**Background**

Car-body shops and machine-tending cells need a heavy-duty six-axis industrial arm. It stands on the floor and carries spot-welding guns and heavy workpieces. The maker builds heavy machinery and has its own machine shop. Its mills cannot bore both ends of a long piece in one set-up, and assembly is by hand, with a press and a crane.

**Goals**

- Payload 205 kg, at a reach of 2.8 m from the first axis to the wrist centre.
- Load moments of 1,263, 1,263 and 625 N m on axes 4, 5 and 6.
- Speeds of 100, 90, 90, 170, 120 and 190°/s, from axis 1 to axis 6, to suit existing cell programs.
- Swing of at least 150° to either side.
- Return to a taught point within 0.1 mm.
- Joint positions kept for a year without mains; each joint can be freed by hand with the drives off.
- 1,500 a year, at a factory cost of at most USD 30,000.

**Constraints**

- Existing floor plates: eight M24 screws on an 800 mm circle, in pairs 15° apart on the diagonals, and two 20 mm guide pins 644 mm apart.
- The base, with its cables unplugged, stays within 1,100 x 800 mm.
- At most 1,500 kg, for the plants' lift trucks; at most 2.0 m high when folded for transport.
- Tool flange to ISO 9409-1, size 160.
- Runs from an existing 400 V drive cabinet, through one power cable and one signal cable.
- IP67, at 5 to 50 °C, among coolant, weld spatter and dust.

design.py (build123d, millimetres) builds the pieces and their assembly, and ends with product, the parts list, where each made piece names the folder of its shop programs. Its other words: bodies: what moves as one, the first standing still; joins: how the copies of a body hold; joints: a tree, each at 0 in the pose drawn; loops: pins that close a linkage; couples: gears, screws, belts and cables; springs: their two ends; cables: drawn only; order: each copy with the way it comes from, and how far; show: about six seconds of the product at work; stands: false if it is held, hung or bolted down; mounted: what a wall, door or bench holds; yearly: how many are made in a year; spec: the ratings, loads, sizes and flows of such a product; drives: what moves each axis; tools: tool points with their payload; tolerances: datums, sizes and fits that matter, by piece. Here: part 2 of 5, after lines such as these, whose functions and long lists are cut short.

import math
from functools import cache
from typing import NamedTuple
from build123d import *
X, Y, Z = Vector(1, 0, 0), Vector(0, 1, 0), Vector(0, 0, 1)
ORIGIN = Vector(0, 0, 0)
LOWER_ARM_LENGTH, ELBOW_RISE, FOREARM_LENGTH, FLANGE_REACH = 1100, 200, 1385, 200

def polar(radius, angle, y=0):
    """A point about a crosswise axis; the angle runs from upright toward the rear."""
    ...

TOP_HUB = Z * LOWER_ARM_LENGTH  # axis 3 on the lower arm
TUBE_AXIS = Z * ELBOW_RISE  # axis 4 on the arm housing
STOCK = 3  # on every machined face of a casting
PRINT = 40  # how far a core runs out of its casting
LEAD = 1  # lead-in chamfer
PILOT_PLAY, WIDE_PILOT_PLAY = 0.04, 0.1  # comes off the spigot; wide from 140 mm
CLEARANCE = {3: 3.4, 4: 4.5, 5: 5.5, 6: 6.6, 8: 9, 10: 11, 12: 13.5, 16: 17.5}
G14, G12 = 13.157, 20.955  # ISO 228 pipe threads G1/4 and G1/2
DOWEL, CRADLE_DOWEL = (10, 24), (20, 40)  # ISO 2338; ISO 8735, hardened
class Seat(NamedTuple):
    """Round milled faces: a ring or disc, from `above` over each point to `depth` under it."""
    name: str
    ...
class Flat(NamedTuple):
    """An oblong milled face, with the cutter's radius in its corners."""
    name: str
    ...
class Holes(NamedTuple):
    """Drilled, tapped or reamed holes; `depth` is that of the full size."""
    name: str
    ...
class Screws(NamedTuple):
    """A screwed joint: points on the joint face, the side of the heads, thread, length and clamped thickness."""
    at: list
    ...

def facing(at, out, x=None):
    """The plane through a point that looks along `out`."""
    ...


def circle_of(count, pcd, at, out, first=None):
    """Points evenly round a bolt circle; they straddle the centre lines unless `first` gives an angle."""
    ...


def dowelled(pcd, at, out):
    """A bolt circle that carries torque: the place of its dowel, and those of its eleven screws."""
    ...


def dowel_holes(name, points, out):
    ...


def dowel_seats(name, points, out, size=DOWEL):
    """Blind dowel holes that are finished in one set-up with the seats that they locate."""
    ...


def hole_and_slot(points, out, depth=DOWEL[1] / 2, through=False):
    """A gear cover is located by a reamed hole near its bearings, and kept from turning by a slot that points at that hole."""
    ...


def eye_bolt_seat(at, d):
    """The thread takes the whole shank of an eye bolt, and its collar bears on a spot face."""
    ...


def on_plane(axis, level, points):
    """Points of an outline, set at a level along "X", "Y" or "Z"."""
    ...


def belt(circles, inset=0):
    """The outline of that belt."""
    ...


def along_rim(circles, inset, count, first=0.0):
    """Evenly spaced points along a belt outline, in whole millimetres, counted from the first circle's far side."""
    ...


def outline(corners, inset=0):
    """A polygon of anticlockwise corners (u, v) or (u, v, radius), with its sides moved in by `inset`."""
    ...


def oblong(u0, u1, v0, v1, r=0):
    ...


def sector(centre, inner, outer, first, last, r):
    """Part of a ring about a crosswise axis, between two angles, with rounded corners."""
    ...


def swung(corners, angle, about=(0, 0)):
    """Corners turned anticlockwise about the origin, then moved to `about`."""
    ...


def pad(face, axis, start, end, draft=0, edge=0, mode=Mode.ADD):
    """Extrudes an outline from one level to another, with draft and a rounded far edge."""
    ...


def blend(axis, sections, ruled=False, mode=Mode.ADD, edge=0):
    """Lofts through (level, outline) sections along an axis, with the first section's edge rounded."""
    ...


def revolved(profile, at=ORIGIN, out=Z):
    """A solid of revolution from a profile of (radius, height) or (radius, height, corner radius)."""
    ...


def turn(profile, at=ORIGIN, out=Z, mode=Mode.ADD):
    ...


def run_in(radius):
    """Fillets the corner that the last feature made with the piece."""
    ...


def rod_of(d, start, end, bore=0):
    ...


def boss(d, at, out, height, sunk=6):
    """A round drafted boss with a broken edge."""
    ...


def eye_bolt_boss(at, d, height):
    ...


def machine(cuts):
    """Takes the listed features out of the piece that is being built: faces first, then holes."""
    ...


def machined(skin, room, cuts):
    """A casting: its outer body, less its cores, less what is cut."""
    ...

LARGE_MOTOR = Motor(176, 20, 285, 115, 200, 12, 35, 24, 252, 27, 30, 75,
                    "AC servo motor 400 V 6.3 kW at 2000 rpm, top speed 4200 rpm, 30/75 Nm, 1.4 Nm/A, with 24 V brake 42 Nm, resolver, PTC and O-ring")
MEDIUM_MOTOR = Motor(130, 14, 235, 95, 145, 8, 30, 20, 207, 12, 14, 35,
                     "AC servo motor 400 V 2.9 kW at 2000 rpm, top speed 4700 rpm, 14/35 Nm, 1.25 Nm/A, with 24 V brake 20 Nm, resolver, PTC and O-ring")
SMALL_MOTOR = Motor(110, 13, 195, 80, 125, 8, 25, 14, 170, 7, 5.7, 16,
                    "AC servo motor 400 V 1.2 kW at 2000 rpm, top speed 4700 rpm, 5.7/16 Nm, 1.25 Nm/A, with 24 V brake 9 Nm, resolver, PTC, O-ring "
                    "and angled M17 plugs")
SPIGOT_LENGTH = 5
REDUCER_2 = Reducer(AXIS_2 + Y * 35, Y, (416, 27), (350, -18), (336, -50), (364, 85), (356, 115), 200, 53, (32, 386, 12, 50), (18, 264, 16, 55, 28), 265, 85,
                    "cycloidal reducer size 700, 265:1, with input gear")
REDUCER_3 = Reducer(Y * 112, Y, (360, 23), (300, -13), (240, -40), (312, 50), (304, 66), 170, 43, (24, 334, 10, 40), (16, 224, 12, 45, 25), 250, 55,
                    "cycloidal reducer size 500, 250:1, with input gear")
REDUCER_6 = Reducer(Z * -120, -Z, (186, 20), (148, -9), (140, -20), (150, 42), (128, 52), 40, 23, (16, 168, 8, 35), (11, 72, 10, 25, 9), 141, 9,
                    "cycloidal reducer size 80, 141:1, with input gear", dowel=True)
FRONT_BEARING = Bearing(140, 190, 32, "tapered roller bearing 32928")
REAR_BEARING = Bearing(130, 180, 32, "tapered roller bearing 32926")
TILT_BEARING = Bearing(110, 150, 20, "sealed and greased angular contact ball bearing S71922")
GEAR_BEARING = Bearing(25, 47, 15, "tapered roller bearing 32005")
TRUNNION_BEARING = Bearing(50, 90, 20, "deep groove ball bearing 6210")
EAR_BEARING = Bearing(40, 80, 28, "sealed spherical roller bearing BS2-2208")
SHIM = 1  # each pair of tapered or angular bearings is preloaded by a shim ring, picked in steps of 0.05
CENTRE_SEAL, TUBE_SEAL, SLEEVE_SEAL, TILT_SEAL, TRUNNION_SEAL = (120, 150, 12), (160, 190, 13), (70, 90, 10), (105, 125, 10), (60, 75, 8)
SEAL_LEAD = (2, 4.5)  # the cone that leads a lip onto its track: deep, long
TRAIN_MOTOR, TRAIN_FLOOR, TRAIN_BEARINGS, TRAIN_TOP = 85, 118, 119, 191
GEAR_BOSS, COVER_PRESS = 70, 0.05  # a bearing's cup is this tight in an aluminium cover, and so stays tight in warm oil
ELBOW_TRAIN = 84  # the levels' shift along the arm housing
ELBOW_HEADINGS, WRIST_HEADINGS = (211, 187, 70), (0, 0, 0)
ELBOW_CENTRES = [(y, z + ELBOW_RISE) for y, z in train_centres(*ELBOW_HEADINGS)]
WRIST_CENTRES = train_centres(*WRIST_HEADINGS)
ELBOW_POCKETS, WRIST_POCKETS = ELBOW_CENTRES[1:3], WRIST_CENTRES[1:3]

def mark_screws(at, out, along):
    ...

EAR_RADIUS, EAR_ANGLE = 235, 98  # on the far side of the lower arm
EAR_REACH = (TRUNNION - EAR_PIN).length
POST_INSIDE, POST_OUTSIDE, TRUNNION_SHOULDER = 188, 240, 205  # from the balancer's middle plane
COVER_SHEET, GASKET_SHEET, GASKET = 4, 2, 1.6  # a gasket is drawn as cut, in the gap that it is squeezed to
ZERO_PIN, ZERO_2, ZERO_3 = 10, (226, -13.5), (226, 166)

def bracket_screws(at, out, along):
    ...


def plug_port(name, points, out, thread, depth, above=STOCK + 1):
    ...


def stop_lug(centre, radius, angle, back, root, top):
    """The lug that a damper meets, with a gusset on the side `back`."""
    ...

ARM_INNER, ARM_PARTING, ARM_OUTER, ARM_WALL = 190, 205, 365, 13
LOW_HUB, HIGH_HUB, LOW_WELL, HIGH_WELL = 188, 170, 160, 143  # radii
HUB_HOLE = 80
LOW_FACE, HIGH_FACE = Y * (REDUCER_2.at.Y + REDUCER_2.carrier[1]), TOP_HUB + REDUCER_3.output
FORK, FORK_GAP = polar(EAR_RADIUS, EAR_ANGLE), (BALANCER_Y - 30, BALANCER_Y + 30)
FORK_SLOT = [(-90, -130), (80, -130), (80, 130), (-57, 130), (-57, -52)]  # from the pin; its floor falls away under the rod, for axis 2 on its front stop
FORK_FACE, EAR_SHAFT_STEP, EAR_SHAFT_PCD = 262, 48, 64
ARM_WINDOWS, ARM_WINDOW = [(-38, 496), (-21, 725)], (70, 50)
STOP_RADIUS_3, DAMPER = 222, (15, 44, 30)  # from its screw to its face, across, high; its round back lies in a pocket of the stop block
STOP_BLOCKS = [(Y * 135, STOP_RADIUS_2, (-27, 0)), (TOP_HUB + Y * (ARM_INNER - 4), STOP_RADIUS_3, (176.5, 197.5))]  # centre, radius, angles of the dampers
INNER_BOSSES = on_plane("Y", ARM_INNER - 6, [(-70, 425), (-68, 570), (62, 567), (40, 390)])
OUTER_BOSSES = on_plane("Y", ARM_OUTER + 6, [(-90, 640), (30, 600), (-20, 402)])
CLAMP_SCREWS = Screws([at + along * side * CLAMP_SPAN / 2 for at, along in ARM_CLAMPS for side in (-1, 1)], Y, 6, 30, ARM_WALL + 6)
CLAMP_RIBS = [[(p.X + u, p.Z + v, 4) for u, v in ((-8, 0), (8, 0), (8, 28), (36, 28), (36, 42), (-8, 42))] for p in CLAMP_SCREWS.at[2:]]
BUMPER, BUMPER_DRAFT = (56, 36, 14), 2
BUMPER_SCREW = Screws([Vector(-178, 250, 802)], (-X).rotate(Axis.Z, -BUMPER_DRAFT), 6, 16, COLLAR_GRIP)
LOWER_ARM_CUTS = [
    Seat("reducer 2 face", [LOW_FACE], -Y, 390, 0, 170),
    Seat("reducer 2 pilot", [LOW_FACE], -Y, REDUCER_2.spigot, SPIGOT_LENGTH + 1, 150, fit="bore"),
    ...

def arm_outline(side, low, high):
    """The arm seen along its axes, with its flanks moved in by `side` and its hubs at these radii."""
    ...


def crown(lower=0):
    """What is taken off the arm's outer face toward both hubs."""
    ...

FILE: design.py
@cache
def lower_arm_skin():
    # level, flanks moved in, hubs moved in
    levels = [(ARM_INNER, 9, 6), (ARM_INNER + 5, 3, 2), (ARM_PARTING, 0, 0), (296, 4, 4), (308, 9, 6), (360, 50, 11), (ARM_OUTER, 61, 14)]
    with BuildPart() as skin:
        blend("Y", [(y, arm_outline(side, LOW_HUB - hub, HIGH_HUB - hub)) for y, side, hub in levels], True)
        pad(crown(), "X", -400, 400, mode=Mode.SUBTRACT)
        turn([(0, LOW_FACE.Y - STOCK), (180, LOW_FACE.Y - STOCK), (182, ARM_INNER + 2), (0, ARM_INNER + 2)], ORIGIN, Y)
        turn([(0, HIGH_FACE.Y - STOCK), (156, HIGH_FACE.Y - STOCK), (158, ARM_INNER + 2), (0, ARM_INNER + 2)], TOP_HUB, Y)
        fork = belt([(FORK.X, FORK.Z, 48), (110, 60, 40), (100, -90, 40)])
        pad(fork, "Y", ARM_PARTING, FORK_FACE + STOCK, 2, 6)
        run_in(10)
        pad(fork, "Y", ARM_PARTING, LOW_FACE.Y + 2, 2, 6)
        for centre, radius, (first, last) in STOP_BLOCKS:
            more = math.degrees(22 / radius)
            pad(sector(centre, radius - 36, radius + 42, first - more, last + more, 14), "Y", ARM_INNER + 2, centre.Y - STOCK)
            run_in(5)
            pad(sector(centre, radius - 32, radius + 32, first, last, 3), "Y", centre.Y, centre.Y - DAMPER[2])
        seat = BUMPER_SCREW.at[0]
        front = seat.X - (seat.Y - ARM_PARTING) * math.tan(math.radians(BUMPER_DRAFT))
        for end in (ARM_INNER + 6, 286):
            pad(outline(oblong(front, -150, seat.Z - 28, seat.Z + 28, 7)), "Y", ARM_PARTING, end, BUMPER_DRAFT)
        for at in INNER_BOSSES:
            boss(24, at + Y * 6, -Y, 6)
            run_in(5)
        for at in OUTER_BOSSES + CLAMP_SCREWS.heads:
            boss(26, at - Y * 6, Y, 6)
            run_in(5)
        for rib in CLAMP_RIBS:
            pad(outline(rib), "Y", ARM_OUTER - 8, ARM_OUTER + 4)
    return skin.part


@cache
def lower_arm_room():
    levels = [(ARM_INNER + ARM_WALL, 20), (ARM_INNER + ARM_WALL + 8, 13), (290, 17), (302, 22), (ARM_OUTER - ARM_WALL, 62)]
    with BuildPart() as room:
        blend("Y", [(y, arm_outline(side, LOW_WELL - 14, HIGH_WELL - 12)) for y, side in levels], True)
        pad(crown(ARM_WALL + 1), "X", -400, 400, mode=Mode.SUBTRACT)
        for face, reducer, well in ((LOW_FACE, REDUCER_2, LOW_WELL), (HIGH_FACE, REDUCER_3, HIGH_WELL)):
            floor, relief, hole = reducer.carrier_screws().grip + STOCK, reducer.spigot / 2 - STOCK, HUB_HOLE / 2
            turn([(0, -PRINT), (relief, -PRINT), (relief, 11, 3), (hole, 11), (hole, floor - 6), (relief - 4, floor - 6, 6),
                  (relief + 4, floor, 6), (well, floor, 8), (well + 7, 400 - face.Y), (0, 400 - face.Y)], face, Y)
        pad(outline(swung(FORK_SLOT, 90 - EAR_ANGLE, (FORK.X, FORK.Z))), "Y", *FORK_GAP)
        for x, z in ARM_WINDOWS:
            pad(window(x, z), "Y", ARM_INNER - 25, ARM_INNER + 30)
    return room.part


def window(x=0, z=0, inset=0):
    return belt([(x, z + side * (ARM_WINDOW[0] - ARM_WINDOW[1]) / 2, ARM_WINDOW[1] / 2) for side in (-1, 1)], inset)


def make_lower_arm():
    return machined(lower_arm_skin(), lower_arm_room(), LOWER_ARM_CUTS)


# ================================================================ arm housing: origin on axis 3
NOSE, GEAR_CASE_FRONT, GEAR_CASE_JOINT, GEAR_COVER_END = -215, 160, 258, 368
MOTOR_3, MOTOR_4 = Y * 40, Vector(ELBOW_TRAIN + TRAIN_MOTOR, *ELBOW_CENTRES[3])
GEAR_CASE = [(*ELBOW_CENTRES[k], r) for k, r in ((0, 148), (3, 92), (2, 96), (1, 120))]
RIM_WIDTH, HOUSING_WALL, MOTOR_3_ROOM, BARREL_COLLAR = 21, 12, 94, 146
GEAR_CASE_MIDDLE, GEAR_CASE_SIZE = Vector(GEAR_CASE_JOINT, -88, 178), (490, 360)
FRONT_BEARING_AT, REAR_BEARING_AT = NOSE + TUBE_SEAL[2] + 2, ELBOW_TRAIN + TRAIN_BEARINGS - SHIM - REAR_BEARING.width
ELBOW_RIM = on_plane("X", GEAR_CASE_JOINT, along_rim(GEAR_CASE, RIM_WIDTH / 2, 32))
ELBOW_COVER_SCREWS, ELBOW_DOWELS = Screws(ELBOW_RIM[::2], X, 8, 80, 62), [ELBOW_RIM[3], ELBOW_RIM[19]]
ELBOW_RING, HOUSING_LUGS = 182, (278.5, 345.5)
ELBOW_PLUGS = [MOTOR_3 + polar(112, angle) for angle in (180, 270)]
ELBOW_BRACKET, CASE_BRACKET = Vector(-150, 0, ELBOW_RISE + 116), Vector(212, -200, 0)
ELBOW_MARK = (Vector(-198, 0, ELBOW_BRACKET.Z), Z, Y)  # axis 4 is at zero when its notch lies over the dimple in the tube's collar
BARREL_RIDGE = (-92, 20, ELBOW_RISE + 136)  # along the barrel's top: front end, half width, level
RIDGE_THREADS = on_plane("Y", -BARREL_RIDGE[1], [(x, BARREL_RIDGE[2] - 10) for x in (-72, 94)])
ELBOW_EYE, ELBOW_TAB = Vector(130, 0, ELBOW_RISE + 138), (81, 106)


def bearing_pockets(points, out, proud=0, press=GEAR_BEARING.press):
    depth = GEAR_BEARING.width - proud
    return [Seat("gear bearing seats", points, out, GEAR_BEARING.outside - press, depth, above=1, fit="bore"),
            Seat("gear bearing reliefs", [p - out * depth for p in points], out, 41, 2, above=1)]


def cover_pockets(points, out):
    return [Seat("bearing post faces", points, out, GEAR_BOSS + 6), *bearing_pockets(points, out, press=COVER_PRESS)]


ARM_HOUSING_CUTS = [
    Flat("cover face", GEAR_CASE_MIDDLE, X, Y, *GEAR_CASE_SIZE),
    Seat("rear bearing seat", [TUBE_AXIS + X * (ELBOW_TRAIN + TRAIN_FLOOR)], X, REAR_BEARING.seat, ELBOW_TRAIN + TRAIN_FLOOR - REAR_BEARING_AT, 130, 1, "bore"),
    *bearing_pockets(on_plane("X", ELBOW_TRAIN + TRAIN_FLOOR, ELBOW_POCKETS), X, 1),
    ELBOW_COVER_SCREWS.tapped("cover screws"),
    dowel_seats("cover dowels", ELBOW_DOWELS, X),
    Seat("nose face", [TUBE_AXIS + X * NOSE], -X, 226, 0, 170),
    Seat("front bearing seat", [TUBE_AXIS + X * NOSE], -X, FRONT_BEARING.seat, FRONT_BEARING_AT + FRONT_BEARING.width - NOSE, 140, fit="bore"),
    *MEDIUM_MOTOR.seat("motor 4", MOTOR_4, -X),
    *REDUCER_3.seat("reducer 3", 14),
    *LARGE_MOTOR.seat("motor 3", MOTOR_3, -Y),
    *plug_port("axis 3 plugs", ELBOW_PLUGS, -Y, G14, 35),
    Holes("zero pin", [polar(*ZERO_3, ELBOW_TAB[0])], -Y, ZERO_PIN, ELBOW_TAB[1] - ELBOW_TAB[0] + 1, "ream", True),
    *eye_bolt_seat(ELBOW_EYE, 12),
    Holes("dress pack holes", RIDGE_THREADS, -Y, 8, 14, "tap"),
    mark_screws(*ELBOW_MARK).tapped("mark screws"),
    LARGE_MOTOR.screws(MOTOR_3, -Y).tapped("motor 3 screws"),
    MEDIUM_MOTOR.screws(MOTOR_4, -X).tapped("motor 4 screws"),
    bracket_screws(ELBOW_BRACKET, Z, Y).tapped("bracket screws"),
    bracket_screws(CASE_BRACKET, -Z, X).tapped("bracket screws"),
]


@cache
def arm_housing_skin():
    seat = REDUCER_3.at.Y + STOCK
    with BuildPart() as skin:
        turn([(0, NOSE - STOCK), (109, NOSE - STOCK, 4), (111, -130, 90), (118, -70, 90), (120, 110, 80), (131, GEAR_CASE_FRONT + 4), (0, GEAR_CASE_FRONT + 4)],
             TUBE_AXIS, X)
        pad(belt(GEAR_CASE), "X", GEAR_CASE_JOINT + STOCK, GEAR_CASE_FRONT - STOCK, 1.5, 12)
        run_in(5)
        pad(outline(oblong(-112, 112, 20, MOTOR_3_ROOM, 14)), "Y", -140, MOTOR_3.Y - STOCK, mode=Mode.SUBTRACT)  # motor 3 lies close under the barrel
        turn([(0, MOTOR_3.Y - STOCK), (134, MOTOR_3.Y - STOCK, 20), (150, 76, 10), (ELBOW_RING - 1, 84, 8), (ELBOW_RING, seat), (0, seat)], ORIGIN, Y)
        # web from the reducer's ring up to the barrel
        pad(outline([(-156, -50, 20), (156, -50, 20), (172, 170, 10), (-186, 170, 10)]), "Y", 96, 70, 4, 8)
        for angle, back in zip(HOUSING_LUGS, (1, -1)):
            stop_lug((0, 0), STOP_RADIUS_3, angle, back, 100 if back > 0 else 80, 180)
        pad(outline(swung([(-70, 150), (100, 130), (70, STOP_RADIUS_3 + 38, 10), (-34, STOP_RADIUS_3 + 38, 10)], -HOUSING_LUGS[0])), "Y", 104, 78, 0, 4)
        pad(outline(swung([(-50, 165), (50, 165), (24, 246, 12), (-24, 246, 12)], -ZERO_3[1])), "Y", *ELBOW_TAB[::-1], 2)
        pad(outline(oblong(ELBOW_BRACKET.X - 30, ELBOW_BRACKET.X + 30, -34, 34, 10)), "Z", ELBOW_RISE + 100, ELBOW_BRACKET.Z, 3, 2)
        run_in(10)
        pad(outline(oblong(ELBOW_MARK[0].X - 12, ELBOW_BRACKET.X, -20, 20, 6)), "Z", ELBOW_RISE + 102, ELBOW_BRACKET.Z, 3)
        pad(outline(swung(oblong(-30, 30, -26, 26, 8), 0, (CASE_BRACKET.X, CASE_BRACKET.Y))), "Z", 16, CASE_BRACKET.Z, 3, 2)
        front, half, top = BARREL_RIDGE
        pad(outline(oblong(front, GEAR_CASE_FRONT + 8, -half, half, 10)), "Z", ELBOW_RISE + 108, top, 0, 4)
        eye_bolt_boss(ELBOW_EYE, 12, ELBOW_EYE.Z - top)
    return skin.part


@cache
def arm_housing_room():
    front, rear, floor = FRONT_BEARING.outside / 2 - STOCK, REAR_BEARING.outside / 2 - STOCK, ELBOW_TRAIN + TRAIN_FLOOR
    shoulder, web = FRONT_BEARING_AT + FRONT_BEARING.width - STOCK, GEAR_CASE_FRONT + HOUSING_WALL
    with BuildPart() as room:
        # gear case, with the bosses of its bearings and of motor 4
        blend("X", [(web, belt(GEAR_CASE, HOUSING_WALL + 2)), (GEAR_CASE_JOINT - 38, belt(GEAR_CASE, HOUSING_WALL)),
                    (GEAR_CASE_JOINT - 28, belt(GEAR_CASE, RIM_WIDTH - 1)),
                    (GEAR_CASE_JOINT + PRINT, belt(GEAR_CASE, RIM_WIDTH - 1))], True)
        for centre, d, top in ((0, 208, floor), (1, GEAR_BOSS, floor), (2, GEAR_BOSS, floor), (3, 184, MOTOR_4.X + 28)):
            turn([(0, web - 2), (d / 2 + 2, web - 2), (d / 2, top, 3), (0, top)], Vector(0, *ELBOW_CENTRES[centre]), X, Mode.SUBTRACT)
        turn(rod_of(MEDIUM_MOTOR.pilot - 2 * STOCK, -PRINT, 60), MOTOR_4, X)
        pad(outline(swung(oblong(-71, 71, -71, 71, 33), 0, ELBOW_CENTRES[3])), "X", GEAR_CASE_FRONT - 10, MOTOR_4.X - STOCK)
        # barrel
        turn([(0, NOSE - PRINT), (front, NOSE - PRINT), (front, shoulder), (85, shoulder), (85, -150), (BARREL_COLLAR / 2, -150),
              (BARREL_COLLAR / 2, -136), (99, -122, 8), (105, -70, 60), (107, 140, 20),
              (83, 158, 4), (83, REAR_BEARING_AT + STOCK), (rear, REAR_BEARING_AT + STOCK), (rear, floor + 5), (0, floor + 5)], TUBE_AXIS, X)
        pad(outline(oblong(-124, 124, 20, MOTOR_3_ROOM + HOUSING_WALL, 24)), "Y", -140, 110, mode=Mode.SUBTRACT)
        pad(outline(oblong(-124, 124, 90, 186, 10)), "Y", 80, 110, mode=Mode.SUBTRACT)  # behind reducer 3's upper screws
        turn(rod_of(274, 59, 110), ORIGIN, Y, Mode.SUBTRACT)  # the wall between the two oil fills
        turn([(0, 20), (17, 20), (14, 39, 3), (0, 39)], ELBOW_EYE, -Z, Mode.SUBTRACT)
        # oil chamber of axis 3
        bore, pilot = LARGE_MOTOR.pilot / 2 - STOCK, REDUCER_3.pilot[0] / 2 - STOCK
        turn([(0, 0), (bore, 0), (bore, 70), (126, 70, 5), (126, 90, 3), (pilot, 94, 3), (pilot, 150), (0, 150)], ORIGIN, Y)
    return room.part


def make_arm_housing():
    return machined(arm_housing_skin(), arm_housing_room(), ARM_HOUSING_CUTS)


ELBOW_COVER_PLUGS = on_plane("X", GEAR_COVER_END, [(-205, 222), (-120, 58)])
SLEEVE_FACE, SLEEVE_CORE = GEAR_COVER_END + 6, 78
ELBOW_POSTS = on_plane("X", ELBOW_TRAIN + TRAIN_TOP, ELBOW_POCKETS)
# Ribs brace both bearing posts against each other and against the wall: post, heading, length; thickness at edge and root
COVER_RIBS, COVER_RIB = [(0, ELBOW_HEADINGS[1], 220), (0, ELBOW_HEADINGS[1] - 180, 290), (0, 97, 200), (0, 235, 140), (0, 318, 150), (1, 140, 120)], (9, 13)

ELBOW_COVER_CUTS = [
    Flat("joint face", GEAR_CASE_MIDDLE, -X, Y, *GEAR_CASE_SIZE),
    *cover_pockets(ELBOW_POSTS, -X),
    Holes("screw holes", ELBOW_COVER_SCREWS.at, -X, CLEARANCE[8], 108, through=True),
    *hole_and_slot(ELBOW_DOWELS, -X),
    ELBOW_COVER_SCREWS.spot_faces("screw notches", 50, 20),
    Seat("seal face", [TUBE_AXIS + X * SLEEVE_FACE], X, 124, 0, 60),
    Seat("seal seat", [TUBE_AXIS + X * SLEEVE_FACE], X, SLEEVE_SEAL[1], SLEEVE_SEAL[2], 40, fit="bore"),
    *plug_port("axis 4 plugs", ELBOW_COVER_PLUGS, X, G12, 16),
]


@cache
def elbow_cover_skin():
    with BuildPart() as skin:
        pad(belt(GEAR_CASE), "X", GEAR_CASE_JOINT - STOCK, GEAR_COVER_END, 2, 20)
        boss(112, TUBE_AXIS + X * GEAR_COVER_END, X, SLEEVE_FACE + STOCK - GEAR_COVER_END)
        run_in(8)
        for at in ELBOW_COVER_PLUGS:
            boss(36, at, X, STOCK)
    return skin.part


@cache
def elbow_cover_room():
    ceiling = GEAR_COVER_END - 10
    with BuildPart() as room:
        pad(belt(GEAR_CASE, 7), "X", GEAR_CASE_JOINT - PRINT, ceiling, 2, 12)
        # posts for the gear bearings, screws and dowels
        for points, foot, top in ((ELBOW_POSTS, GEAR_BOSS / 2, GEAR_BOSS / 2 + 2), (ELBOW_COVER_SCREWS.at + ELBOW_DOWELS, 11, 15)):
            add([revolved([(0, -STOCK), (foot, -STOCK), (top, GEAR_COVER_END - at.X), (0, GEAR_COVER_END - at.X)], at, X) for at in points], mode=Mode.SUBTRACT)
        for post, heading, length in COVER_RIBS:
            along, root = Y.rotate(Axis.X, heading), ceiling + 0.5 - ELBOW_POSTS[post].X
            flank = [(COVER_RIB[0] / 2, 4, 3), (COVER_RIB[1] / 2, root, 7), (COVER_RIB[1] + 2, root), (COVER_RIB[1] + 2, root + 2)]
            section = outline([*flank, *((-u, *rest) for u, *rest in flank[::-1])])
            add(Solid.extrude(Plane(ELBOW_POSTS[post], x_dir=X.cross(along), z_dir=along).location * section, along * length), mode=Mode.SUBTRACT)
        turn(rod_of(SLEEVE_CORE, ceiling - 10, SLEEVE_FACE + PRINT), TUBE_AXIS, X)
    return room.part


def make_elbow_cover():
    return machined(elbow_cover_skin(), elbow_cover_room(), ELBOW_COVER_CUTS)


# ================================================================ forearm: origin on axis 4, over axis 3, Z toward the wrist
TUBE_FRONT, WRIST_FLANGE = 615, 545  # from axis 3; from the wrist centre
EXTENDER_LENGTH = FOREARM_LENGTH - TUBE_FRONT - WRIST_FLANGE
TUBE_R, FLANGE_R, FLANGE_PCD, FLANGE_PILOT = 86, 110, 196, 150
TUBE_REAR, TUBE_BORE, TUBE_CORE = -(ELBOW_TRAIN + TRAIN_BEARINGS), 84, 78
TUBE_SCREWS = Screws(circle_of(12, FLANGE_PCD, Z * TUBE_FRONT, -Z), -Z, 12, 50, 28)
WRIST_SCREWS = Screws(circle_of(12, FLANGE_PCD, Z * (TUBE_FRONT + EXTENDER_LENGTH), -Z, 0), -Z, 12, 45, 22)
FLANGE_DOWEL = (168, 7.5)  # circle and angle
TUBE_DOWEL, WRIST_DOWEL = (circle_of(1, FLANGE_DOWEL[0], Z * z, -Z, FLANGE_DOWEL[1]) for z in (TUBE_FRONT, TUBE_FRONT + EXTENDER_LENGTH))
SCREW_FACE = 176  # the flanges' backs are faced down to this diameter
WHEEL_DOWEL, WHEEL_PLACES = dowelled(107, Z * TUBE_REAR, -Z)
WHEEL_SCREWS = Screws(WHEEL_PLACES, -Z, 12, 40, 20)
# The forearm is a cable duct that is open at the rear; water leaves it by a hole in the underside of each half
DUCT_DRAIN, TUBE_PADS = 8, [Vector(side * (TUBE_R + 6), 0, 530) for side in (-1, 1)]
MARK_DIMPLE = (4, 2)
WINDOW_AT, WINDOW_FLAT, TUBE_WINDOW, WINDOW_COVER = 362, 77, (110, 48), (162, 74, 3)
WINDOW_SCREWS = [Screws([Vector(side * WINDOW_FLAT, 0, WINDOW_AT + end * 68) for end in (-1, 1)], X * side, 5, 10, WINDOW_COVER[2]) for side in (-1, 1)]
TUBE_SHOULDER, TUBE_COLLAR = -FRONT_BEARING_AT, 100
TUBE_JOURNALS = [  # turned between chuck and centre
    (REAR_BEARING.journal / 2 - LEAD, TUBE_REAR), (REAR_BEARING.journal / 2, TUBE_REAR + LEAD), (REAR_BEARING.journal / 2, TUBE_REAR + 40),
    (REAR_BEARING.bore / 2 + 2, TUBE_REAR + 44),
    (REAR_BEARING.bore / 2 + 2, TUBE_SHOULDER - 42), (FRONT_BEARING.journal / 2, TUBE_SHOULDER - 34), (FRONT_BEARING.journal / 2, TUBE_SHOULDER),
    (TUBE_SEAL[0] / 2 - LEAD, TUBE_SHOULDER),
    (TUBE_SEAL[0] / 2, TUBE_SHOULDER + LEAD), (TUBE_SEAL[0] / 2, TUBE_SHOULDER + 17)]
TUBE_CUTS = [
    Seat("wheel face", [Z * TUBE_REAR], -Z, 150, 0, 60),
    Seat("wheel pilot", [Z * TUBE_REAR], -Z, TUBE_BORE, 8, 34, 1, "bore"),
    WHEEL_SCREWS.tapped("wheel screws"),
    dowel_holes("wheel dowel", WHEEL_DOWEL, -Z),
    Seat("flange face", [Z * TUBE_FRONT], Z, 240, 0, 110),
    Seat("flange pilot", [Z * TUBE_FRONT], Z, FLANGE_PILOT, SPIGOT_LENGTH + 1, 100, fit="bore"),
    TUBE_SCREWS.clear("flange screws"),
    dowel_holes("flange dowel", TUBE_DOWEL, Z),
    Seat("screw face", [Z * (TUBE_FRONT - TUBE_SCREWS.grip)], -Z, 240, 0, SCREW_FACE),
    Holes("drain", [Vector(0, TUBE_R, 500)], Y, DUCT_DRAIN, 15, through=True),
    Holes("zero mark", [Vector(0, -TUBE_COLLAR, 224)], -Y, *MARK_DIMPLE),
    *[Holes("dress pack holes", [at + Z * end * 12 for end in (-1, 1)], X * side, 6, 9, "tap") for side, at in zip((-1, 1), TUBE_PADS)],
    *[Flat("window flat", Vector(side * WINDOW_FLAT, 0, WINDOW_AT), X * side, Z, WINDOW_COVER[0] + 6, 130, 20, 14) for side in (-1, 1)],
    *[screws.tapped("window screws", 14) for screws in WINDOW_SCREWS],
]


@cache
def tube_skin():
    back = TUBE_FRONT - TUBE_SCREWS.grip - STOCK
    with BuildPart() as skin:
        turn([(0, TUBE_REAR - STOCK), (69, TUBE_REAR - STOCK), (71, TUBE_SHOULDER - 60), (74, TUBE_SHOULDER - 40),
              (74, TUBE_SHOULDER - STOCK), (83, TUBE_SHOULDER - STOCK), (83, TUBE_SHOULDER + 14),
              (TUBE_COLLAR, TUBE_SHOULDER + 14), (TUBE_COLLAR, 238, 8), (TUBE_R, 256, 14), (TUBE_R, back, 2), (FLANGE_R, back, 3),
              (FLANGE_R, TUBE_FRONT + STOCK), (0, TUBE_FRONT + STOCK)])
        for at in TUBE_PADS:
            pad(belt([(0, at.Z + end * 12, 12) for end in (-1, 1)]), "X", 0.88 * at.X, at.X, 5, 1.5)
        for side in (-1, 1):  # the windows' flats are cast on, which keeps the wall even
            pad(outline(oblong(-60, 60, WINDOW_AT - WINDOW_COVER[0] / 2, WINDOW_AT + WINDOW_COVER[0] / 2)), "X", side * FLANGE_R, side * (WINDOW_FLAT + STOCK),
                0, 3, Mode.SUBTRACT)
    return skin.part


@cache
def tube_room():
    with BuildPart() as room:
        turn([(0, TUBE_REAR - PRINT), (TUBE_CORE / 2, TUBE_REAR - PRINT), (TUBE_CORE / 2, TUBE_REAR + 34, 10), (55, TUBE_REAR + 56, 10),
              (56, 195, 20), (73, 235, 20), (73, TUBE_FRONT - 50, 20), (68, TUBE_FRONT - 30, 20),
              (68, TUBE_FRONT + PRINT), (0, TUBE_FRONT + PRINT)])
        for side in (-1, 1):  # the wall is thicker behind the windows' flats
            pad(outline(oblong(-60, 60, WINDOW_AT - 92, WINDOW_AT + 92, 10)), "X", side * (WINDOW_FLAT - 12), side * TUBE_R, mode=Mode.SUBTRACT)
        slot = belt([(0, WINDOW_AT + end * (TUBE_WINDOW[0] - TUBE_WINDOW[1]) / 2, TUBE_WINDOW[1] / 2) for end in (-1, 1)])
        pad(slot, "X", -TUBE_R - PRINT, TUBE_R + PRINT)
    return room.part


def make_tube_shaft():
    with BuildPart() as tube:
        add(tube_skin())
        add(tube_room(), mode=Mode.SUBTRACT)
        turn([(TUBE_JOURNALS[0][0], TUBE_REAR - 5), (FLANGE_R, TUBE_REAR - 5), (FLANGE_R, TUBE_JOURNALS[-1][1]), *TUBE_JOURNALS[::-1]], mode=Mode.SUBTRACT)
        machine(TUBE_CUTS)
    return tube.part


EXTENDER_END = TUBE_FRONT + EXTENDER_LENGTH
EXTENDER_CUTS = [
    Seat("rear spigot", [Z * (TUBE_FRONT - SPIGOT_LENGTH)], -Z, 240, SPIGOT_LENGTH, FLANGE_PILOT - WIDE_PILOT_PLAY, fit="spigot"),
    Seat("rear end", [Z * (TUBE_FRONT - SPIGOT_LENGTH)], -Z, 170, 0, 110),
    TUBE_SCREWS.tapped("tube screws"),
    dowel_holes("tube dowel", TUBE_DOWEL, -Z),
    Holes("ways for the wrist screws' driver", [p - Z * EXTENDER_LENGTH for p in WRIST_SCREWS.at], -Z, CLEARANCE[12], 48, through=True),
    Seat("front spigot", [Z * (EXTENDER_END + SPIGOT_LENGTH)], Z, 240, SPIGOT_LENGTH, FLANGE_PILOT - WIDE_PILOT_PLAY, fit="spigot"),
    Seat("front end", [Z * (EXTENDER_END + SPIGOT_LENGTH)], Z, 170, 0, 110),
    WRIST_SCREWS.clear("wrist screws"),
    dowel_holes("wrist dowel", WRIST_DOWEL, Z),
    Seat("screw face", [Z * (EXTENDER_END - WRIST_SCREWS.grip)], -Z, 240, 0, SCREW_FACE),
    Holes("drain", [Vector(0, TUBE_R, 740)], Y, DUCT_DRAIN, 14, through=True),
]


@cache
def extender_skin():
    start, end, back = TUBE_FRONT - SPIGOT_LENGTH - STOCK, EXTENDER_END + SPIGOT_LENGTH + STOCK, EXTENDER_END - WRIST_SCREWS.grip - STOCK
    with BuildPart() as skin:
        turn([(0, start), (79, start), (80, TUBE_FRONT - STOCK), (FLANGE_R, TUBE_FRONT - STOCK), (FLANGE_R, TUBE_FRONT + 38, 5),
              (TUBE_R, TUBE_FRONT + 42, 8), (TUBE_R, back, 2),
              (FLANGE_R, back, 3), (FLANGE_R, EXTENDER_END + STOCK), (80, EXTENDER_END + STOCK), (79, end), (0, end)])
    return skin.part


@cache
def extender_room():
    with BuildPart() as room:
        turn([(0, TUBE_FRONT - PRINT), (66, TUBE_FRONT - PRINT), (66, TUBE_FRONT + 20, 10), (74, TUBE_FRONT + 45, 10),
              (74, EXTENDER_END - 36, 10), (66, EXTENDER_END - 15, 10), (66, EXTENDER_END + PRINT), (0, EXTENDER_END + PRINT)])
    return room.part


def make_extender():
    return machined(extender_skin(), extender_room(), EXTENDER_CUTS)


# ================================================================ wrist: origin at the wrist centre
TILT_HALF, CHEEK_BOSS, CHEEK_INSIDE, WRIST_JOINT, CABLE_JOINT, THROAT = 94, 97, 103, 183, -150, 226
TILT_FLOOR, TILT_BEARINGS, TILT_BOSS = 127, 128, 172  # where the bosses and the bearings of axis 5 end, and the bosses' size
WRIST_WALL, CORE_HOLE = 10, 40
GEAR_CHEEK = [(0, 0, 148), (248, 0, 102), (365, 0, 68), (248, 0, 102)]
CABLE_CHEEK = [(-66, 0, 100), (0, 0, 134), (426, 0, 84), (0, 0, 134)]
CABLE_RIM = 14
MOTOR_5 = Vector(WRIST_CENTRES[3][0], TRAIN_MOTOR, 0)
WRIST_RIM = on_plane("Y", WRIST_JOINT, along_rim(GEAR_CHEEK, RIM_WIDTH / 2, 44))
WRIST_COVER_SCREWS, WRIST_DOWELS = Screws(WRIST_RIM[::2], Y, 8, 25, 9), [WRIST_RIM[5], WRIST_RIM[27]]
CABLE_COVER_SCREWS = Screws(on_plane("Y", CABLE_JOINT, along_rim(CABLE_CHEEK, 5.5, 12)), -Y, 5, 20, 7 + GASKET)
CABLE_POSTS = Screws(on_plane("Y", CABLE_JOINT, [(112, -36), (112, 36)]), -Y, 6, 40, 30)
CLIP_SCREW = Screws(on_plane("Y", CABLE_JOINT, [(200, -56)]), -Y, 6, 12, 3)
WRIST_END, WRIST_EYE = X * WRIST_FLANGE, Vector(276, 0, 127)
BULKHEAD, BULKHEAD_SEAT, BULKHEAD_MOUTH = (134, 6), 15, 104  # across and thick; depth of its seat under the pilot; the opening that it shuts
BULKHEAD_AT = WRIST_END - X * (SPIGOT_LENGTH + 1 + BULKHEAD_SEAT)
BULKHEAD_SCREWS = Screws(circle_of(6, 120, BULKHEAD_AT, X), X, 5, 16, BULKHEAD[1] + GASKET)
TILT_PIN, TILT_LUG = (6, 88), (80, 120, 9)  # axis 5 is at zero when this pin passes the lug into the tilt housing: size and level; the lug's ends and half width
# Past either end of axis 5, an ear of the tilt housing brings its damper and then its land against a V-shaped block on the gear cheek
TILT_STOP, STOP_EAR, STOP_LAND, STOP_LEVELS = 135, 70, (107, 119), (67, 92)  # angle; half width over the lands, and their place along axis 6; levels that meet
STOP_HEEL = 180  # the block reaches back to the rim of the gear shaft's boss
WRIST_CUTS = [
    Flat("gear cover face", Vector(140, WRIST_JOINT, 0), Y, X, 660, 340),
    *[cut for side in (1, -1) for cut in (
        Seat("tilt bearing seat", [Y * side * TILT_FLOOR], Y * side, TILT_BEARING.seat, TILT_BEARING.width - 1, 100, 1, "bore"),
        Seat("tilt seal seat", [Y * side * (TILT_BEARINGS - TILT_BEARING.width)], Y * side, TILT_SEAL[1], 13, 90, 1, "bore"))],
    *bearing_pockets(on_plane("Y", TRAIN_FLOOR, WRIST_POCKETS), Y, 1),
    WRIST_COVER_SCREWS.tapped("gear cover screws"),
    dowel_seats("gear cover dowels", WRIST_DOWELS, Y),
    Flat("cable cover face", Vector(172, CABLE_JOINT, 0), -Y, X, 700, 290),
    *MEDIUM_MOTOR.seat("motor 5", MOTOR_5, -Y),
    CABLE_COVER_SCREWS.tapped("cable cover screws"),
    CABLE_POSTS.tapped("cable cover posts"),
    CLIP_SCREW.tapped("clip screw"),
    Seat("flange face", [WRIST_END], X, 240, 0, 110),
    Seat("flange pilot", [WRIST_END], X, FLANGE_PILOT, SPIGOT_LENGTH + 1, 120, fit="bore"),
    Seat("bulkhead seat", [BULKHEAD_AT + X * BULKHEAD_SEAT], X, BULKHEAD[0] + 2, BULKHEAD_SEAT, BULKHEAD_MOUTH - 4, 1),
    BULKHEAD_SCREWS.tapped("bulkhead screws"),
    WRIST_SCREWS._replace(at=circle_of(12, FLANGE_PCD, WRIST_END, X, 0), out=X).tapped("flange screws"),
    dowel_holes("flange dowel", circle_of(1, FLANGE_DOWEL[0], WRIST_END, X, FLANGE_DOWEL[1]), X),
    MEDIUM_MOTOR.screws(MOTOR_5, -Y).tapped("motor 5 screws"),
    Holes("zero pin", [Vector(TILT_LUG[0], TILT_PIN[1], 0)], -X, TILT_PIN[0], TILT_LUG[1] - TILT_LUG[0] + 1, "ream", True),
    *eye_bolt_seat(WRIST_EYE, 12),
]
# The body between the cheeks: x, y0, y1, z0, z1, corner radius
WRIST_ROWS = [(THROAT, -126, 130, -120, 120, 56), (320, -124, 128, -118, 118, 62), (415, -115, 118, -109, 109, 80), (505, -101, 101, -101, 101, 98)]


def stop_block():
    """Its flanks lie flat on the ears at the stops; the slot in its back lets the zero pin in."""
    _, back, slot = TILT_LUG
    half = [*swung([(STOP_LAND[1] + 4, STOP_EAR, 4)], TILT_STOP - 180), (STOP_HEEL, -slot - 10, 4), (STOP_HEEL, -slot, 3), (back, -slot, 6)]
    return outline([(STOP_EAR / math.sin(math.radians(TILT_STOP)), 0, 6), *half, *((u, -v, r) for u, v, r in half[::-1])])


@cache
def wrist_skin():
    with BuildPart() as skin:
        blend("X", [(x, outline(oblong(*sides))) for x, *sides in WRIST_ROWS], edge=24)
        turn([(0, 492), (98, 492), (FLANGE_R, 510, 6), (FLANGE_R, WRIST_FLANGE + STOCK), (0, WRIST_FLANGE + STOCK)], ORIGIN, X)
        run_in(10)
        pad(belt(GEAR_CHEEK), "Y", WRIST_JOINT + STOCK, CHEEK_INSIDE, 1.5, 12)
        run_in(8)
        pad(belt(CABLE_CHEEK), "Y", CABLE_JOINT - STOCK, -CHEEK_INSIDE, 1.5, 12)
        for side in (1, -1):
            boss(156, Y * side * CHEEK_INSIDE, Y * -side, CHEEK_INSIDE - CHEEK_BOSS)
            run_in(6)
        pad(stop_block(), "Y", CHEEK_INSIDE + 1, STOP_LEVELS[0], 0, 2)
        run_in(4)
        boss(GEAR_BOSS, Vector(WRIST_CENTRES[1][0], CHEEK_INSIDE, 0), -Y, CHEEK_INSIDE - CHEEK_BOSS)
        pad(outline(oblong(TILT_LUG[0], TILT_LUG[1] - 2, -TILT_LUG[2], TILT_LUG[2], 3)), "Y", CHEEK_INSIDE + 1, TILT_PIN[1] - 8, 0, 2)
        eye_bolt_boss(WRIST_EYE, 12, 8)
    return skin.part


@cache
def wrist_room():
    floor = CHEEK_INSIDE + WRIST_WALL
    with BuildPart() as room:
        blend("X", [(x + (WRIST_WALL if x == THROAT else 0), outline(oblong(*sides), WRIST_WALL)) for x, *sides in WRIST_ROWS], edge=16)
        for side in (1, -1):
            pad(outline(oblong(200, 520, -140, 140)), "Y", side * CHEEK_INSIDE, side * 140, mode=Mode.SUBTRACT)
        pad(outline(oblong(MOTOR_5.X - 68, MOTOR_5.X + 68, -68, 68, 24)), "Y", MOTOR_5.Y - STOCK, CHEEK_INSIDE + 1, mode=Mode.SUBTRACT)
        turn(rod_of(GEAR_BOSS, CHEEK_BOSS, CHEEK_INSIDE + 1), X * WRIST_CENTRES[2][0], Y, Mode.SUBTRACT)
        turn([(0, 12), (17, 12), (14, 39, 3), (0, 39)], WRIST_EYE, -Z, Mode.SUBTRACT)
        mouth, seat, ledge = BULKHEAD_MOUTH / 2, BULKHEAD[0] / 2 + 1 - STOCK, BULKHEAD_AT.X + STOCK
        turn([(0, 470), (mouth, 470), (mouth, ledge), (seat, ledge), (seat, WRIST_FLANGE + PRINT), (0, WRIST_FLANGE + PRINT)], ORIGIN, X)
        turn(rod_of(CORE_HOLE, THROAT - 30, THROAT + 30), ORIGIN, X)
        # gear cheek and cable cheek, with the bosses of their bearings
        blend("Y", [(floor, belt(GEAR_CHEEK, WRIST_WALL + 4)), (floor + 4, belt(GEAR_CHEEK, WRIST_WALL + 1)),
                    (WRIST_JOINT - 36, belt(GEAR_CHEEK, WRIST_WALL)), (WRIST_JOINT - 27, belt(GEAR_CHEEK, RIM_WIDTH - 2)),
                    (WRIST_JOINT + PRINT, belt(GEAR_CHEEK, RIM_WIDTH - 2))], True)
        pad(belt(CABLE_CHEEK, CABLE_RIM), "Y", CABLE_JOINT - PRINT, -floor, 0, 5)
        for x, side, d, top in ((0, 1, TILT_BOSS, TILT_FLOOR), (0, -1, TILT_BOSS, TILT_FLOOR), *((x, 1, GEAR_BOSS, TRAIN_FLOOR) for x, _ in WRIST_CENTRES[1:3])):
            turn([(0, floor - 2), (d / 2 + 2, floor - 2), (d / 2, top, 3), (0, top)], X * x, Y * side, Mode.SUBTRACT)
        pad(outline([(256, -74, 14), (404, -70, 14), (476, -36, 24), (476, 36, 24), (404, 70, 14), (256, 74, 14)]), "Y", -135, -60)
        for at in CABLE_POSTS.at + CLIP_SCREW.at:
            turn([(0, -STOCK), (9, -STOCK), (11, 40), (0, 40)], at, Y, Mode.SUBTRACT)
        turn(rod_of(MEDIUM_MOTOR.pilot - 2 * STOCK, -10, 50), MOTOR_5, Y)
        for side in (1, -1):
            shoulder = TILT_BEARINGS - TILT_BEARING.width + STOCK
            turn([(0, 60), (TILT_SEAL[1] / 2 - STOCK, 60), (TILT_SEAL[1] / 2 - STOCK, shoulder), (TILT_BEARING.outside / 2 - STOCK, shoulder),
                  (TILT_BEARING.outside / 2 - STOCK, 135), (0, 135)], ORIGIN, Y * side)
    return room.part


def make_wrist_housing():
    return machined(wrist_skin(), wrist_room(), WRIST_CUTS)


WRIST_COVER_TOP = WRIST_JOINT + 24
WRIST_COVER_PLUGS = on_plane("Y", WRIST_COVER_TOP, [(100, -62), (330, 0)])
WRIST_POSTS = on_plane("Y", TRAIN_TOP, WRIST_POCKETS)
WRIST_COVER_CUTS = [
    Flat("joint face", Vector(140, WRIST_JOINT, 0), -Y, X, 660, 340),
    *cover_pockets(WRIST_POSTS, -Y),
    Holes("screw holes", WRIST_COVER_SCREWS.at, -Y, CLEARANCE[8], 24, through=True),
    *hole_and_slot(WRIST_DOWELS, -Y, WRIST_COVER_TOP - WRIST_JOINT, True),
    WRIST_COVER_SCREWS.spot_faces("screw notches", 18),
    *plug_port("axis 5 plugs", WRIST_COVER_PLUGS, Y, G14, 16),
]


@cache
def wrist_cover_skin():
    with BuildPart() as skin:
        blend("Y", [(WRIST_JOINT - STOCK, belt(GEAR_CHEEK)), (WRIST_JOINT + 11, belt(GEAR_CHEEK, 1)), (WRIST_COVER_TOP - 3, belt(GEAR_CHEEK, 17)),
                    (WRIST_COVER_TOP, belt(GEAR_CHEEK, 27))], True)
        boss(160, Y * WRIST_COVER_TOP, Y, 6)
        run_in(5)
        for at in WRIST_POSTS:
            boss(GEAR_BOSS + 6, Vector(at.X, WRIST_COVER_TOP, 0), Y, 6)
        for at in WRIST_COVER_PLUGS:
            boss(26, at, Y, STOCK)
    return skin.part


@cache
def wrist_cover_room():
    with BuildPart() as room:
        pad(belt(GEAR_CHEEK, RIM_WIDTH - 4), "Y", WRIST_JOINT - PRINT, WRIST_JOINT + 12, 8, 3)
        for at in WRIST_POSTS:
            turn([(0, -STOCK), (GEAR_BOSS / 2, -STOCK), (GEAR_BOSS / 2 + 1.5, 6), (0, 6)], at, Y, Mode.SUBTRACT)
    return room.part


def make_wrist_gear_cover():
    return machined(wrist_cover_skin(), wrist_cover_room(), WRIST_COVER_CUTS)


CABLE_COVER_FACE, CABLE_COVER_TOP = CABLE_JOINT - GASKET, -187
CABLE_COVER_CUTS = [
    Holes("post holes", CABLE_POSTS.at, Y, CLEARANCE[6], 38, through=True),
    Flat("joint face", Vector(172, CABLE_COVER_FACE, 0), Y, X, 700, 290),
    Holes("screw holes", CABLE_COVER_SCREWS.at, Y, CLEARANCE[5], 28, through=True),
    CABLE_COVER_SCREWS.spot_faces("screw notches", 26, 14),
    CABLE_POSTS.spot_faces("post seats", 9),
]


@cache
def cable_cover_skin():
    with BuildPart() as skin:
        levels = [(CABLE_COVER_FACE + STOCK, 0), (-166, 1), (-174, 5), (CABLE_COVER_TOP + 2, 24), (CABLE_COVER_TOP, 34)]
        blend("Y", [(y, belt(CABLE_CHEEK, inset)) for y, inset in levels], True)
    return skin.part


@cache
def cable_cover_room():
    with BuildPart() as room:
        levels = [(CABLE_COVER_FACE + PRINT, 6), (-166, 8), (-172, 12), (CABLE_COVER_TOP + 7, 30)]
        blend("Y", [(y, belt(CABLE_CHEEK, inset)) for y, inset in levels], True)
        add([revolved([(0, GASKET - STOCK), (9.5, GASKET - STOCK), (11, 34), (0, 34)], at, -Y) for at in CABLE_POSTS.at + CABLE_COVER_SCREWS.at],
            mode=Mode.SUBTRACT)
    return room.part


def make_cable_cover():
    return machined(cable_cover_skin(), cable_cover_room(), CABLE_COVER_CUTS)


MOTOR_6, JOURNAL_PILOT, JOURNAL_BORE, JOURNAL_PCD, PLUG_SLOT = Z * -73, 56, 44, 82, (-83, 28)
FINGER_ROOM = (52, 36)  # the slot widens beside the coupling nuts of the motor's plugs: half width, from this level
TILT_DOWEL, TILT_PLACES = dowelled(JOURNAL_PCD, Y * TILT_HALF, Y)
# The cable journal carries no torque, and has no screws where the motor's plugs lie
JOURNAL_SCREWS = {1: Screws(TILT_PLACES, Y, 12, 60, 42), -1: Screws([p for p in circle_of(12, JOURNAL_PCD, Y * -TILT_HALF, -Y) if p.Z < 20], -Y, 12, 60, 42)}
TILT_R, DISC_MARK = 93, 135  # axis 6 is at zero when the dimples in the housing and in the disc's rim, at this angle, are in line
TILT_PLUGS = [(out * (TILT_R - 2) - Z * 100, out) for out in (-X, X)]
MARK_WAY = circle_of(1, 2, ORIGIN, -Z, DISC_MARK)[0]
TILT_DAMPER, DAMPER_STUD, DAMPER_SQUEEZE = (25, 20), (6, 18), 5  # across and high; thread and length; how far it stands over the land
TILT_DAMPER_AT, STOP_EAR_START = Vector(0, 80, -93), 74  # the dampers' axis, and where the ears begin along axis 6
DAMPER_STEP = STOP_EAR + DAMPER_SQUEEZE - TILT_DAMPER[1]
TILT_DAMPER_STUDS = [Screws([out * DAMPER_STEP + TILT_DAMPER_AT], out, *DAMPER_STUD, 0) for out in (-X, X)]
TILT_CUTS = [
    *REDUCER_6.seat("reducer 6"),
    Seat("reducer 6 relief", [REDUCER_6.at + Z * (2 - REDUCER_6.pilot[1])], -Z, REDUCER_6.rear[0] + 4, 12, 98, 1),
    *SMALL_MOTOR.seat("motor 6", MOTOR_6, Z),
    SMALL_MOTOR.screws(MOTOR_6, Z).tapped("motor 6 screws"),
    *[cut for at, out in TILT_PLUGS for cut in plug_port("axis 6 plug", [at], out, G14, 22)],
    *[Holes("motor pocket drain", [out * TILT_R + Z * (MOTOR_6.Z + 7)], out, DUCT_DRAIN, 34, through=True) for out in (-X, X)],
    *[cut for stud in TILT_DAMPER_STUDS for cut in (stud.spot_faces("damper seat", TILT_DAMPER[1], TILT_DAMPER[0] + 5), stud.tapped("damper stud"))],
    *[cut for side in (1, -1) for cut in (
        Seat("journal face", [Y * side * TILT_HALF], Y * side, 160, 0, 30, 5),
        Seat("journal pilot", [Y * side * TILT_HALF], Y * side, JOURNAL_PILOT, SPIGOT_LENGTH + 1, fit="bore"),
        JOURNAL_SCREWS[side].tapped("journal screws"))],
    dowel_holes("wheel dowel", TILT_DOWEL, Y),
    Holes("zero pin", [Vector(0, TILT_PIN[1], 72)], Z, TILT_PIN[0], 10, "ream"),
    Holes("zero mark", [MARK_WAY * TILT_R + REDUCER_6.at + Z * 6], MARK_WAY, *MARK_DIMPLE),
]


@cache
def tilt_skin():
    with BuildPart() as skin:
        turn([(0, REDUCER_6.at.Z - STOCK), (TILT_R, REDUCER_6.at.Z - STOCK), (TILT_R, -40, 60), (84, -6, 8), (0, -6)])
        turn([(0, -TILT_HALF - STOCK), (70, -TILT_HALF - STOCK), (76, -70, 10), (76, 70, 10), (70, TILT_HALF + STOCK), (0, TILT_HALF + STOCK)], ORIGIN, Y)
        run_in(10)
        ear = [(STOP_EAR, -STOP_LAND[1], 2.5), (STOP_EAR, -STOP_LAND[0], 2.5), (DAMPER_STEP + STOCK, -STOP_LAND[0], 3), (DAMPER_STEP + STOCK, -STOP_EAR_START, 6)]
        pad(outline(ear + [(-u, *rest) for u, *rest in ear[::-1]]), "Y", 50, STOP_LEVELS[1], 0, 2)
    return skin.part


@cache
def tilt_room():
    bore, pilot = SMALL_MOTOR.pilot / 2 - STOCK, REDUCER_6.pilot[0] / 2 - STOCK
    with BuildPart() as room:
        pad(outline(oblong(-61, 61, -61, 61, 26)), "Z", MOTOR_6.Z + STOCK, 110)
        pad(outline([(-52, 110), (-50, -18, 44), (50, -18, 44), (52, 110)]), "X", -110, 110)
        pad(outline(oblong(-PLUG_SLOT[1], PLUG_SLOT[1], -14, 110, 13)), "Y", -45, PLUG_SLOT[0])
        pad(outline(oblong(-FINGER_ROOM[0], FINGER_ROOM[0], FINGER_ROOM[1], 108, 10)), "Y", -45, PLUG_SLOT[0])
        turn([(0, -120 - PRINT), (pilot, -120 - PRINT), (pilot, -93, 3), (bore, -93), (bore, -60), (0, -60)])
        for at in SMALL_MOTOR.screws(MOTOR_6, Z).at:  # its screws end blind, short of the oil
            turn([(0, 0), (12, 0), (11, 24, 2), (0, 24)], at, -Z, Mode.SUBTRACT)
        turn(rod_of(JOURNAL_BORE, -TILT_HALF - PRINT, TILT_HALF + PRINT), ORIGIN, Y)
    return room.part


def make_tilt_housing():
    return machined(tilt_skin(), tilt_room(), TILT_CUTS)


# ================================================================ balancer: origin between the trunnions, X toward the rear
BARREL_R, BARREL_WALL, BARREL_FRONT, BARREL_REAR, END_FLANGE_R = 172, 10, -342, 205, 193
SLEEVE_SEAT, SLEEVE_OUTSIDE, END_PLATE = -352, 90, 12


class Spring(NamedTuple):
    """A balancer spring, with the levels of its seats: in the housing, and on the piston from the ear's eye."""
    outside: int
    wire: int
    coils: float
    housing: int
    piston: int

    @property
    def step(self):
        """The radius of the step that centres it from inside."""
        return self.outside / 2 - self.wire - 2

    @property
    def fitted(self):
        return round(self.piston - EAR_REACH - self.housing, 2)


# Together they pull 15 kN with the lower arm upright, and 36 kN at the end of their 266 mm stroke
OUTER_SPRING, MIDDLE_SPRING, INNER_SPRING = Spring(314, 26, 5.75, -320, 639), Spring(254, 22, 7, -324, 630), Spring(202, 18, 8.75, -324, 624)
SPRING_FREE = 700
END_PCD, SLEEVE_PCD = 362, 112
END_SCREWS = Screws(circle_of(16, END_PCD, X * BARREL_REAR, X), X, 12, 30, END_PLATE)
SLEEVE_SCREWS = Screws(circle_of(6, SLEEVE_PCD, X * SLEEVE_SEAT, -X), -X, 8, 25, 10)
BALANCER_LUGS = [Vector(x, 0, side * (BARREL_R + 11)) for x, side in ((-97, 1), (-230, -1), (100, -1))]
BALANCER_CUTS = [
    Holes("lifting eyes", [p + Y * 13 for p in BALANCER_LUGS], Y, 9, 26, through=True),
    Seat("rear face", [X * BARREL_REAR], X, 410, 0, 300),
    END_SCREWS.tapped("end plate screws", 40),
    Seat("sleeve face", [X * SLEEVE_SEAT], -X, 156, 0, 60),
    Seat("sleeve seat", [X * SLEEVE_SEAT], -X, SLEEVE_OUTSIDE, 40, 30, fit="bore"),
    SLEEVE_SCREWS.tapped("sleeve screws"),
    *[cut for out in (Y, -Y) for cut in (
        Seat("trunnion end", [out * (TRUNNION_SHOULDER + TRUNNION_BEARING.width)], out, 80),
        Seat("bearing journal", [out * (TRUNNION_SHOULDER + TRUNNION_BEARING.width)], out, 100, TRUNNION_BEARING.width, TRUNNION_BEARING.journal, 1, "spigot"),
        Seat("seal journal", [out * TRUNNION_SHOULDER], out, 116, TRUNNION_SHOULDER - POST_INSIDE + 4, TRUNNION_SEAL[0], 1, "spigot"))],
]

@cache
def balancer_skin():
    with BuildPart() as skin:
        turn([(0, SLEEVE_SEAT - STOCK), (70, SLEEVE_SEAT - STOCK), (76, BARREL_FRONT - 1, 4), (124, BARREL_FRONT, 6),
              (128, BARREL_FRONT + 5, 4), (BARREL_R, BARREL_FRONT + 7, 18), (BARREL_R, 162, 16),
              (END_FLANGE_R, 176, 8), (END_FLANGE_R, BARREL_REAR + STOCK), (0, BARREL_REAR + STOCK)], ORIGIN, X)
        for out in (Y, -Y):
            turn([(0, 150), (62, 150), (52, POST_INSIDE - 2, 3), (34, POST_INSIDE - 1), (33, TRUNNION_SHOULDER + STOCK),
                  (29, TRUNNION_SHOULDER + STOCK + 1), (28, TRUNNION_SHOULDER + 23), (0, TRUNNION_SHOULDER + 23)], ORIGIN, out)
            run_in(8)
        for at in BALANCER_LUGS:
            pad(outline(swung([(-34, -17), (34, -17), (0, 17, 11)], 0 if at.Z > 0 else 180, (at.X, at.Z))), "Y", -10, 10)
    return skin.part


@cache
def balancer_room():
    bore, inside, seat, sunk = SLEEVE_OUTSIDE / 2 - STOCK, BARREL_R - BARREL_WALL, OUTER_SPRING.housing, INNER_SPRING.housing
    with BuildPart() as room:
        turn([(0, SLEEVE_SEAT - PRINT), (bore, SLEEVE_SEAT - PRINT), (bore, seat), (INNER_SPRING.step - 1, seat), (INNER_SPRING.step, sunk),
              (OUTER_SPRING.step - 1, sunk), (OUTER_SPRING.step, seat), (inside, seat, 4),
              (inside, BARREL_REAR + 2 * PRINT), (0, BARREL_REAR + 2 * PRINT)], ORIGIN, X)
    return room.part


def make_balancer_housing():
    return machined(balancer_skin(), balancer_room(), BALANCER_CUTS)


# The rod's pieces have their origin in the ear's eye
ROD, EAR_EYE, EAR_WIDTH, EAR_END, EAR_THREAD, PISTON_BORE, PISTON_THREAD = 55, 53, 36, 100, (24, 3, 36), 46, (45, 1.5)
ROD_PLAY = 0.08
PISTON_HUB, PISTON_RIM, PISTON_BACK, ROD_END = 609, 646, 648, 671
PISTON_VENTS, PISTON_VENT = circle_of(4, 122, X * PISTON_BACK, X), 24
PISTON_CUTS = [
    Seat("nut face", [X * PISTON_BACK], X, 84, 0, 20),
    Seat("bore", [X * PISTON_BACK], X, PISTON_BORE, 40, fit="bore"),
    Seat("shoulder face", [X * PISTON_HUB], -X, 84, 0, 20),
]


@cache
def piston_skin():
    with BuildPart() as skin:
        steps = [p for spring in (INNER_SPRING, MIDDLE_SPRING, OUTER_SPRING) for p in ((spring.step - 1, spring.piston - 6, 2), (spring.step, spring.piston))]
        turn([(0, PISTON_HUB - STOCK), (38, PISTON_HUB - STOCK), (39, steps[0][1]), *steps, (156, OUTER_SPRING.piston), (155, PISTON_RIM, 3),
              (40, PISTON_RIM), (38, PISTON_BACK + STOCK), (0, PISTON_BACK + STOCK)], ORIGIN, X)
    return skin.part


@cache
def piston_room():
    with BuildPart() as room:
        for at, d in [(X * PISTON_BACK, PISTON_BORE - 2 * STOCK), *[(p, PISTON_VENT) for p in PISTON_VENTS]]:
            turn(rod_of(d, -62, 25), at, X)
    return room.part


def make_piston():
    return machined(piston_skin(), piston_room(), PISTON_CUTS)


EAR_CIRCLIP, EAR_GROOVE = (EAR_BEARING.outside, 2.5), (83.5, 2.65)  # DIN 472
EAR_FACE, EAR_CIRCLIP_AT = EAR_WIDTH / 2 + 4, EAR_BEARING.width / 2
EAR_WEB = (82, 0, 20)  # a web runs from the eye's flanks to this circle in the neck
EAR_CUTS = [
    Seat("eye face", [Y * EAR_FACE], Y, 110, 0, 60),
    Seat("bearing seat", [Y * EAR_FACE], Y, EAR_BEARING.seat, EAR_FACE + EAR_BEARING.width / 2, 30, fit="bore"),
    Seat("circlip groove", [Y * (EAR_CIRCLIP_AT + EAR_GROOVE[1])], Y, *EAR_GROOVE, above=0, fit="groove"),
    Seat("rod face", [X * EAR_END], X, 70, above=6),
    Holes("rod thread", [X * EAR_END], X, EAR_THREAD[0], EAR_THREAD[2] + 5, "tap"),
]


@cache
def ear_skin():
    with BuildPart() as skin:
        turn([(0, -EAR_WIDTH / 2), (EAR_EYE - 1, -EAR_WIDTH / 2, 4), (EAR_EYE, 0), (EAR_EYE - 1, EAR_FACE + STOCK), (0, EAR_FACE + STOCK)], ORIGIN, Y)
        turn([(0, 30), (15, 30), (19, 48, 10), (27, 62, 10), (27, EAR_END + STOCK), (0, EAR_END + STOCK + 2)], ORIGIN, X)
        for side in (1, -1):
            pad(belt([(0, 0, EAR_EYE - 1), EAR_WEB]), "Y", 0, side * EAR_WIDTH / 2, 3, 4)
    return skin.part


@cache
def ear_room():
    with BuildPart() as room:
        turn(rod_of(72, -PRINT, PRINT), ORIGIN, Y)
    return room.part


def make_link_ear():
    return machined(ear_skin(), ear_room(), EAR_CUTS)


# ================================================================ turned pieces: steps of (diameter, from, to) along Z
def stepped(outside, inside=(), chamfer=0.5, track=0):
    """The half section of a turned piece, with its outer edges chamfered; a seal's lip is led onto the diameter `track`."""
    def side(steps):
        return [(d / 2, z) for d, *ends in steps for z in ends]
    ends = (outside[0][1], outside[-1][2])
    points = side(outside) + (side(inside) or [(0, z) for z in ends])[::-1]
    points = [Vector(*p) for p, before in zip(points, points[-1:] + points) if p != before]
    section = []
    for before, here, after in zip(points[-1:] + points, points, points[1:] + points[:1]):
        a, b = before - here, after - here
        cut = here.X > 0 and b.cross(a).Z > 0 and min(a.length, b.length) >= 2 * chamfer + 0.5 and chamfer
        legs = SEAL_LEAD if 2 * here.X == track else (chamfer, chamfer)
        section += [here + side.normalized() * legs[side.X == 0] for side in (a, b)] if cut else [here]
    return [(round(p.X, 3), round(p.Y, 3)) for p in section]


def turned(section, cuts=()):
    with BuildPart() as piece:
        turn(section)
        machine(cuts)
    return piece.part


def own_holes(name, screws, pcd, z, out=Z):
    """A joint's clearance holes in a turned piece, from the face at z."""
    return Holes(name, circle_of(len(screws.at), pcd, Z * z, Z), out, CLEARANCE[screws.d], screws.grip + 1, through=True)


def seen_from(out, points, z):
    """Points round an axis, as a turned piece on that axis has them at the level z."""
    return [Vector(*tuple(facing(ORIGIN, out).to_local_coords(p))[:2], z) for p in points]


def flange_holes(screws, z, dowel=(), play=0):
    """The holes of an output flange, from the face at z."""
    return [Holes("screw holes", seen_from(screws.out, screws.at, z), Z, CLEARANCE[screws.d], screws.grip + 1, through=True),
            *[Holes("dowel hole", seen_from(screws.out, [p], z), Z, DOWEL[0] + play, screws.grip + 1, "ream", True) for p in dowel]]
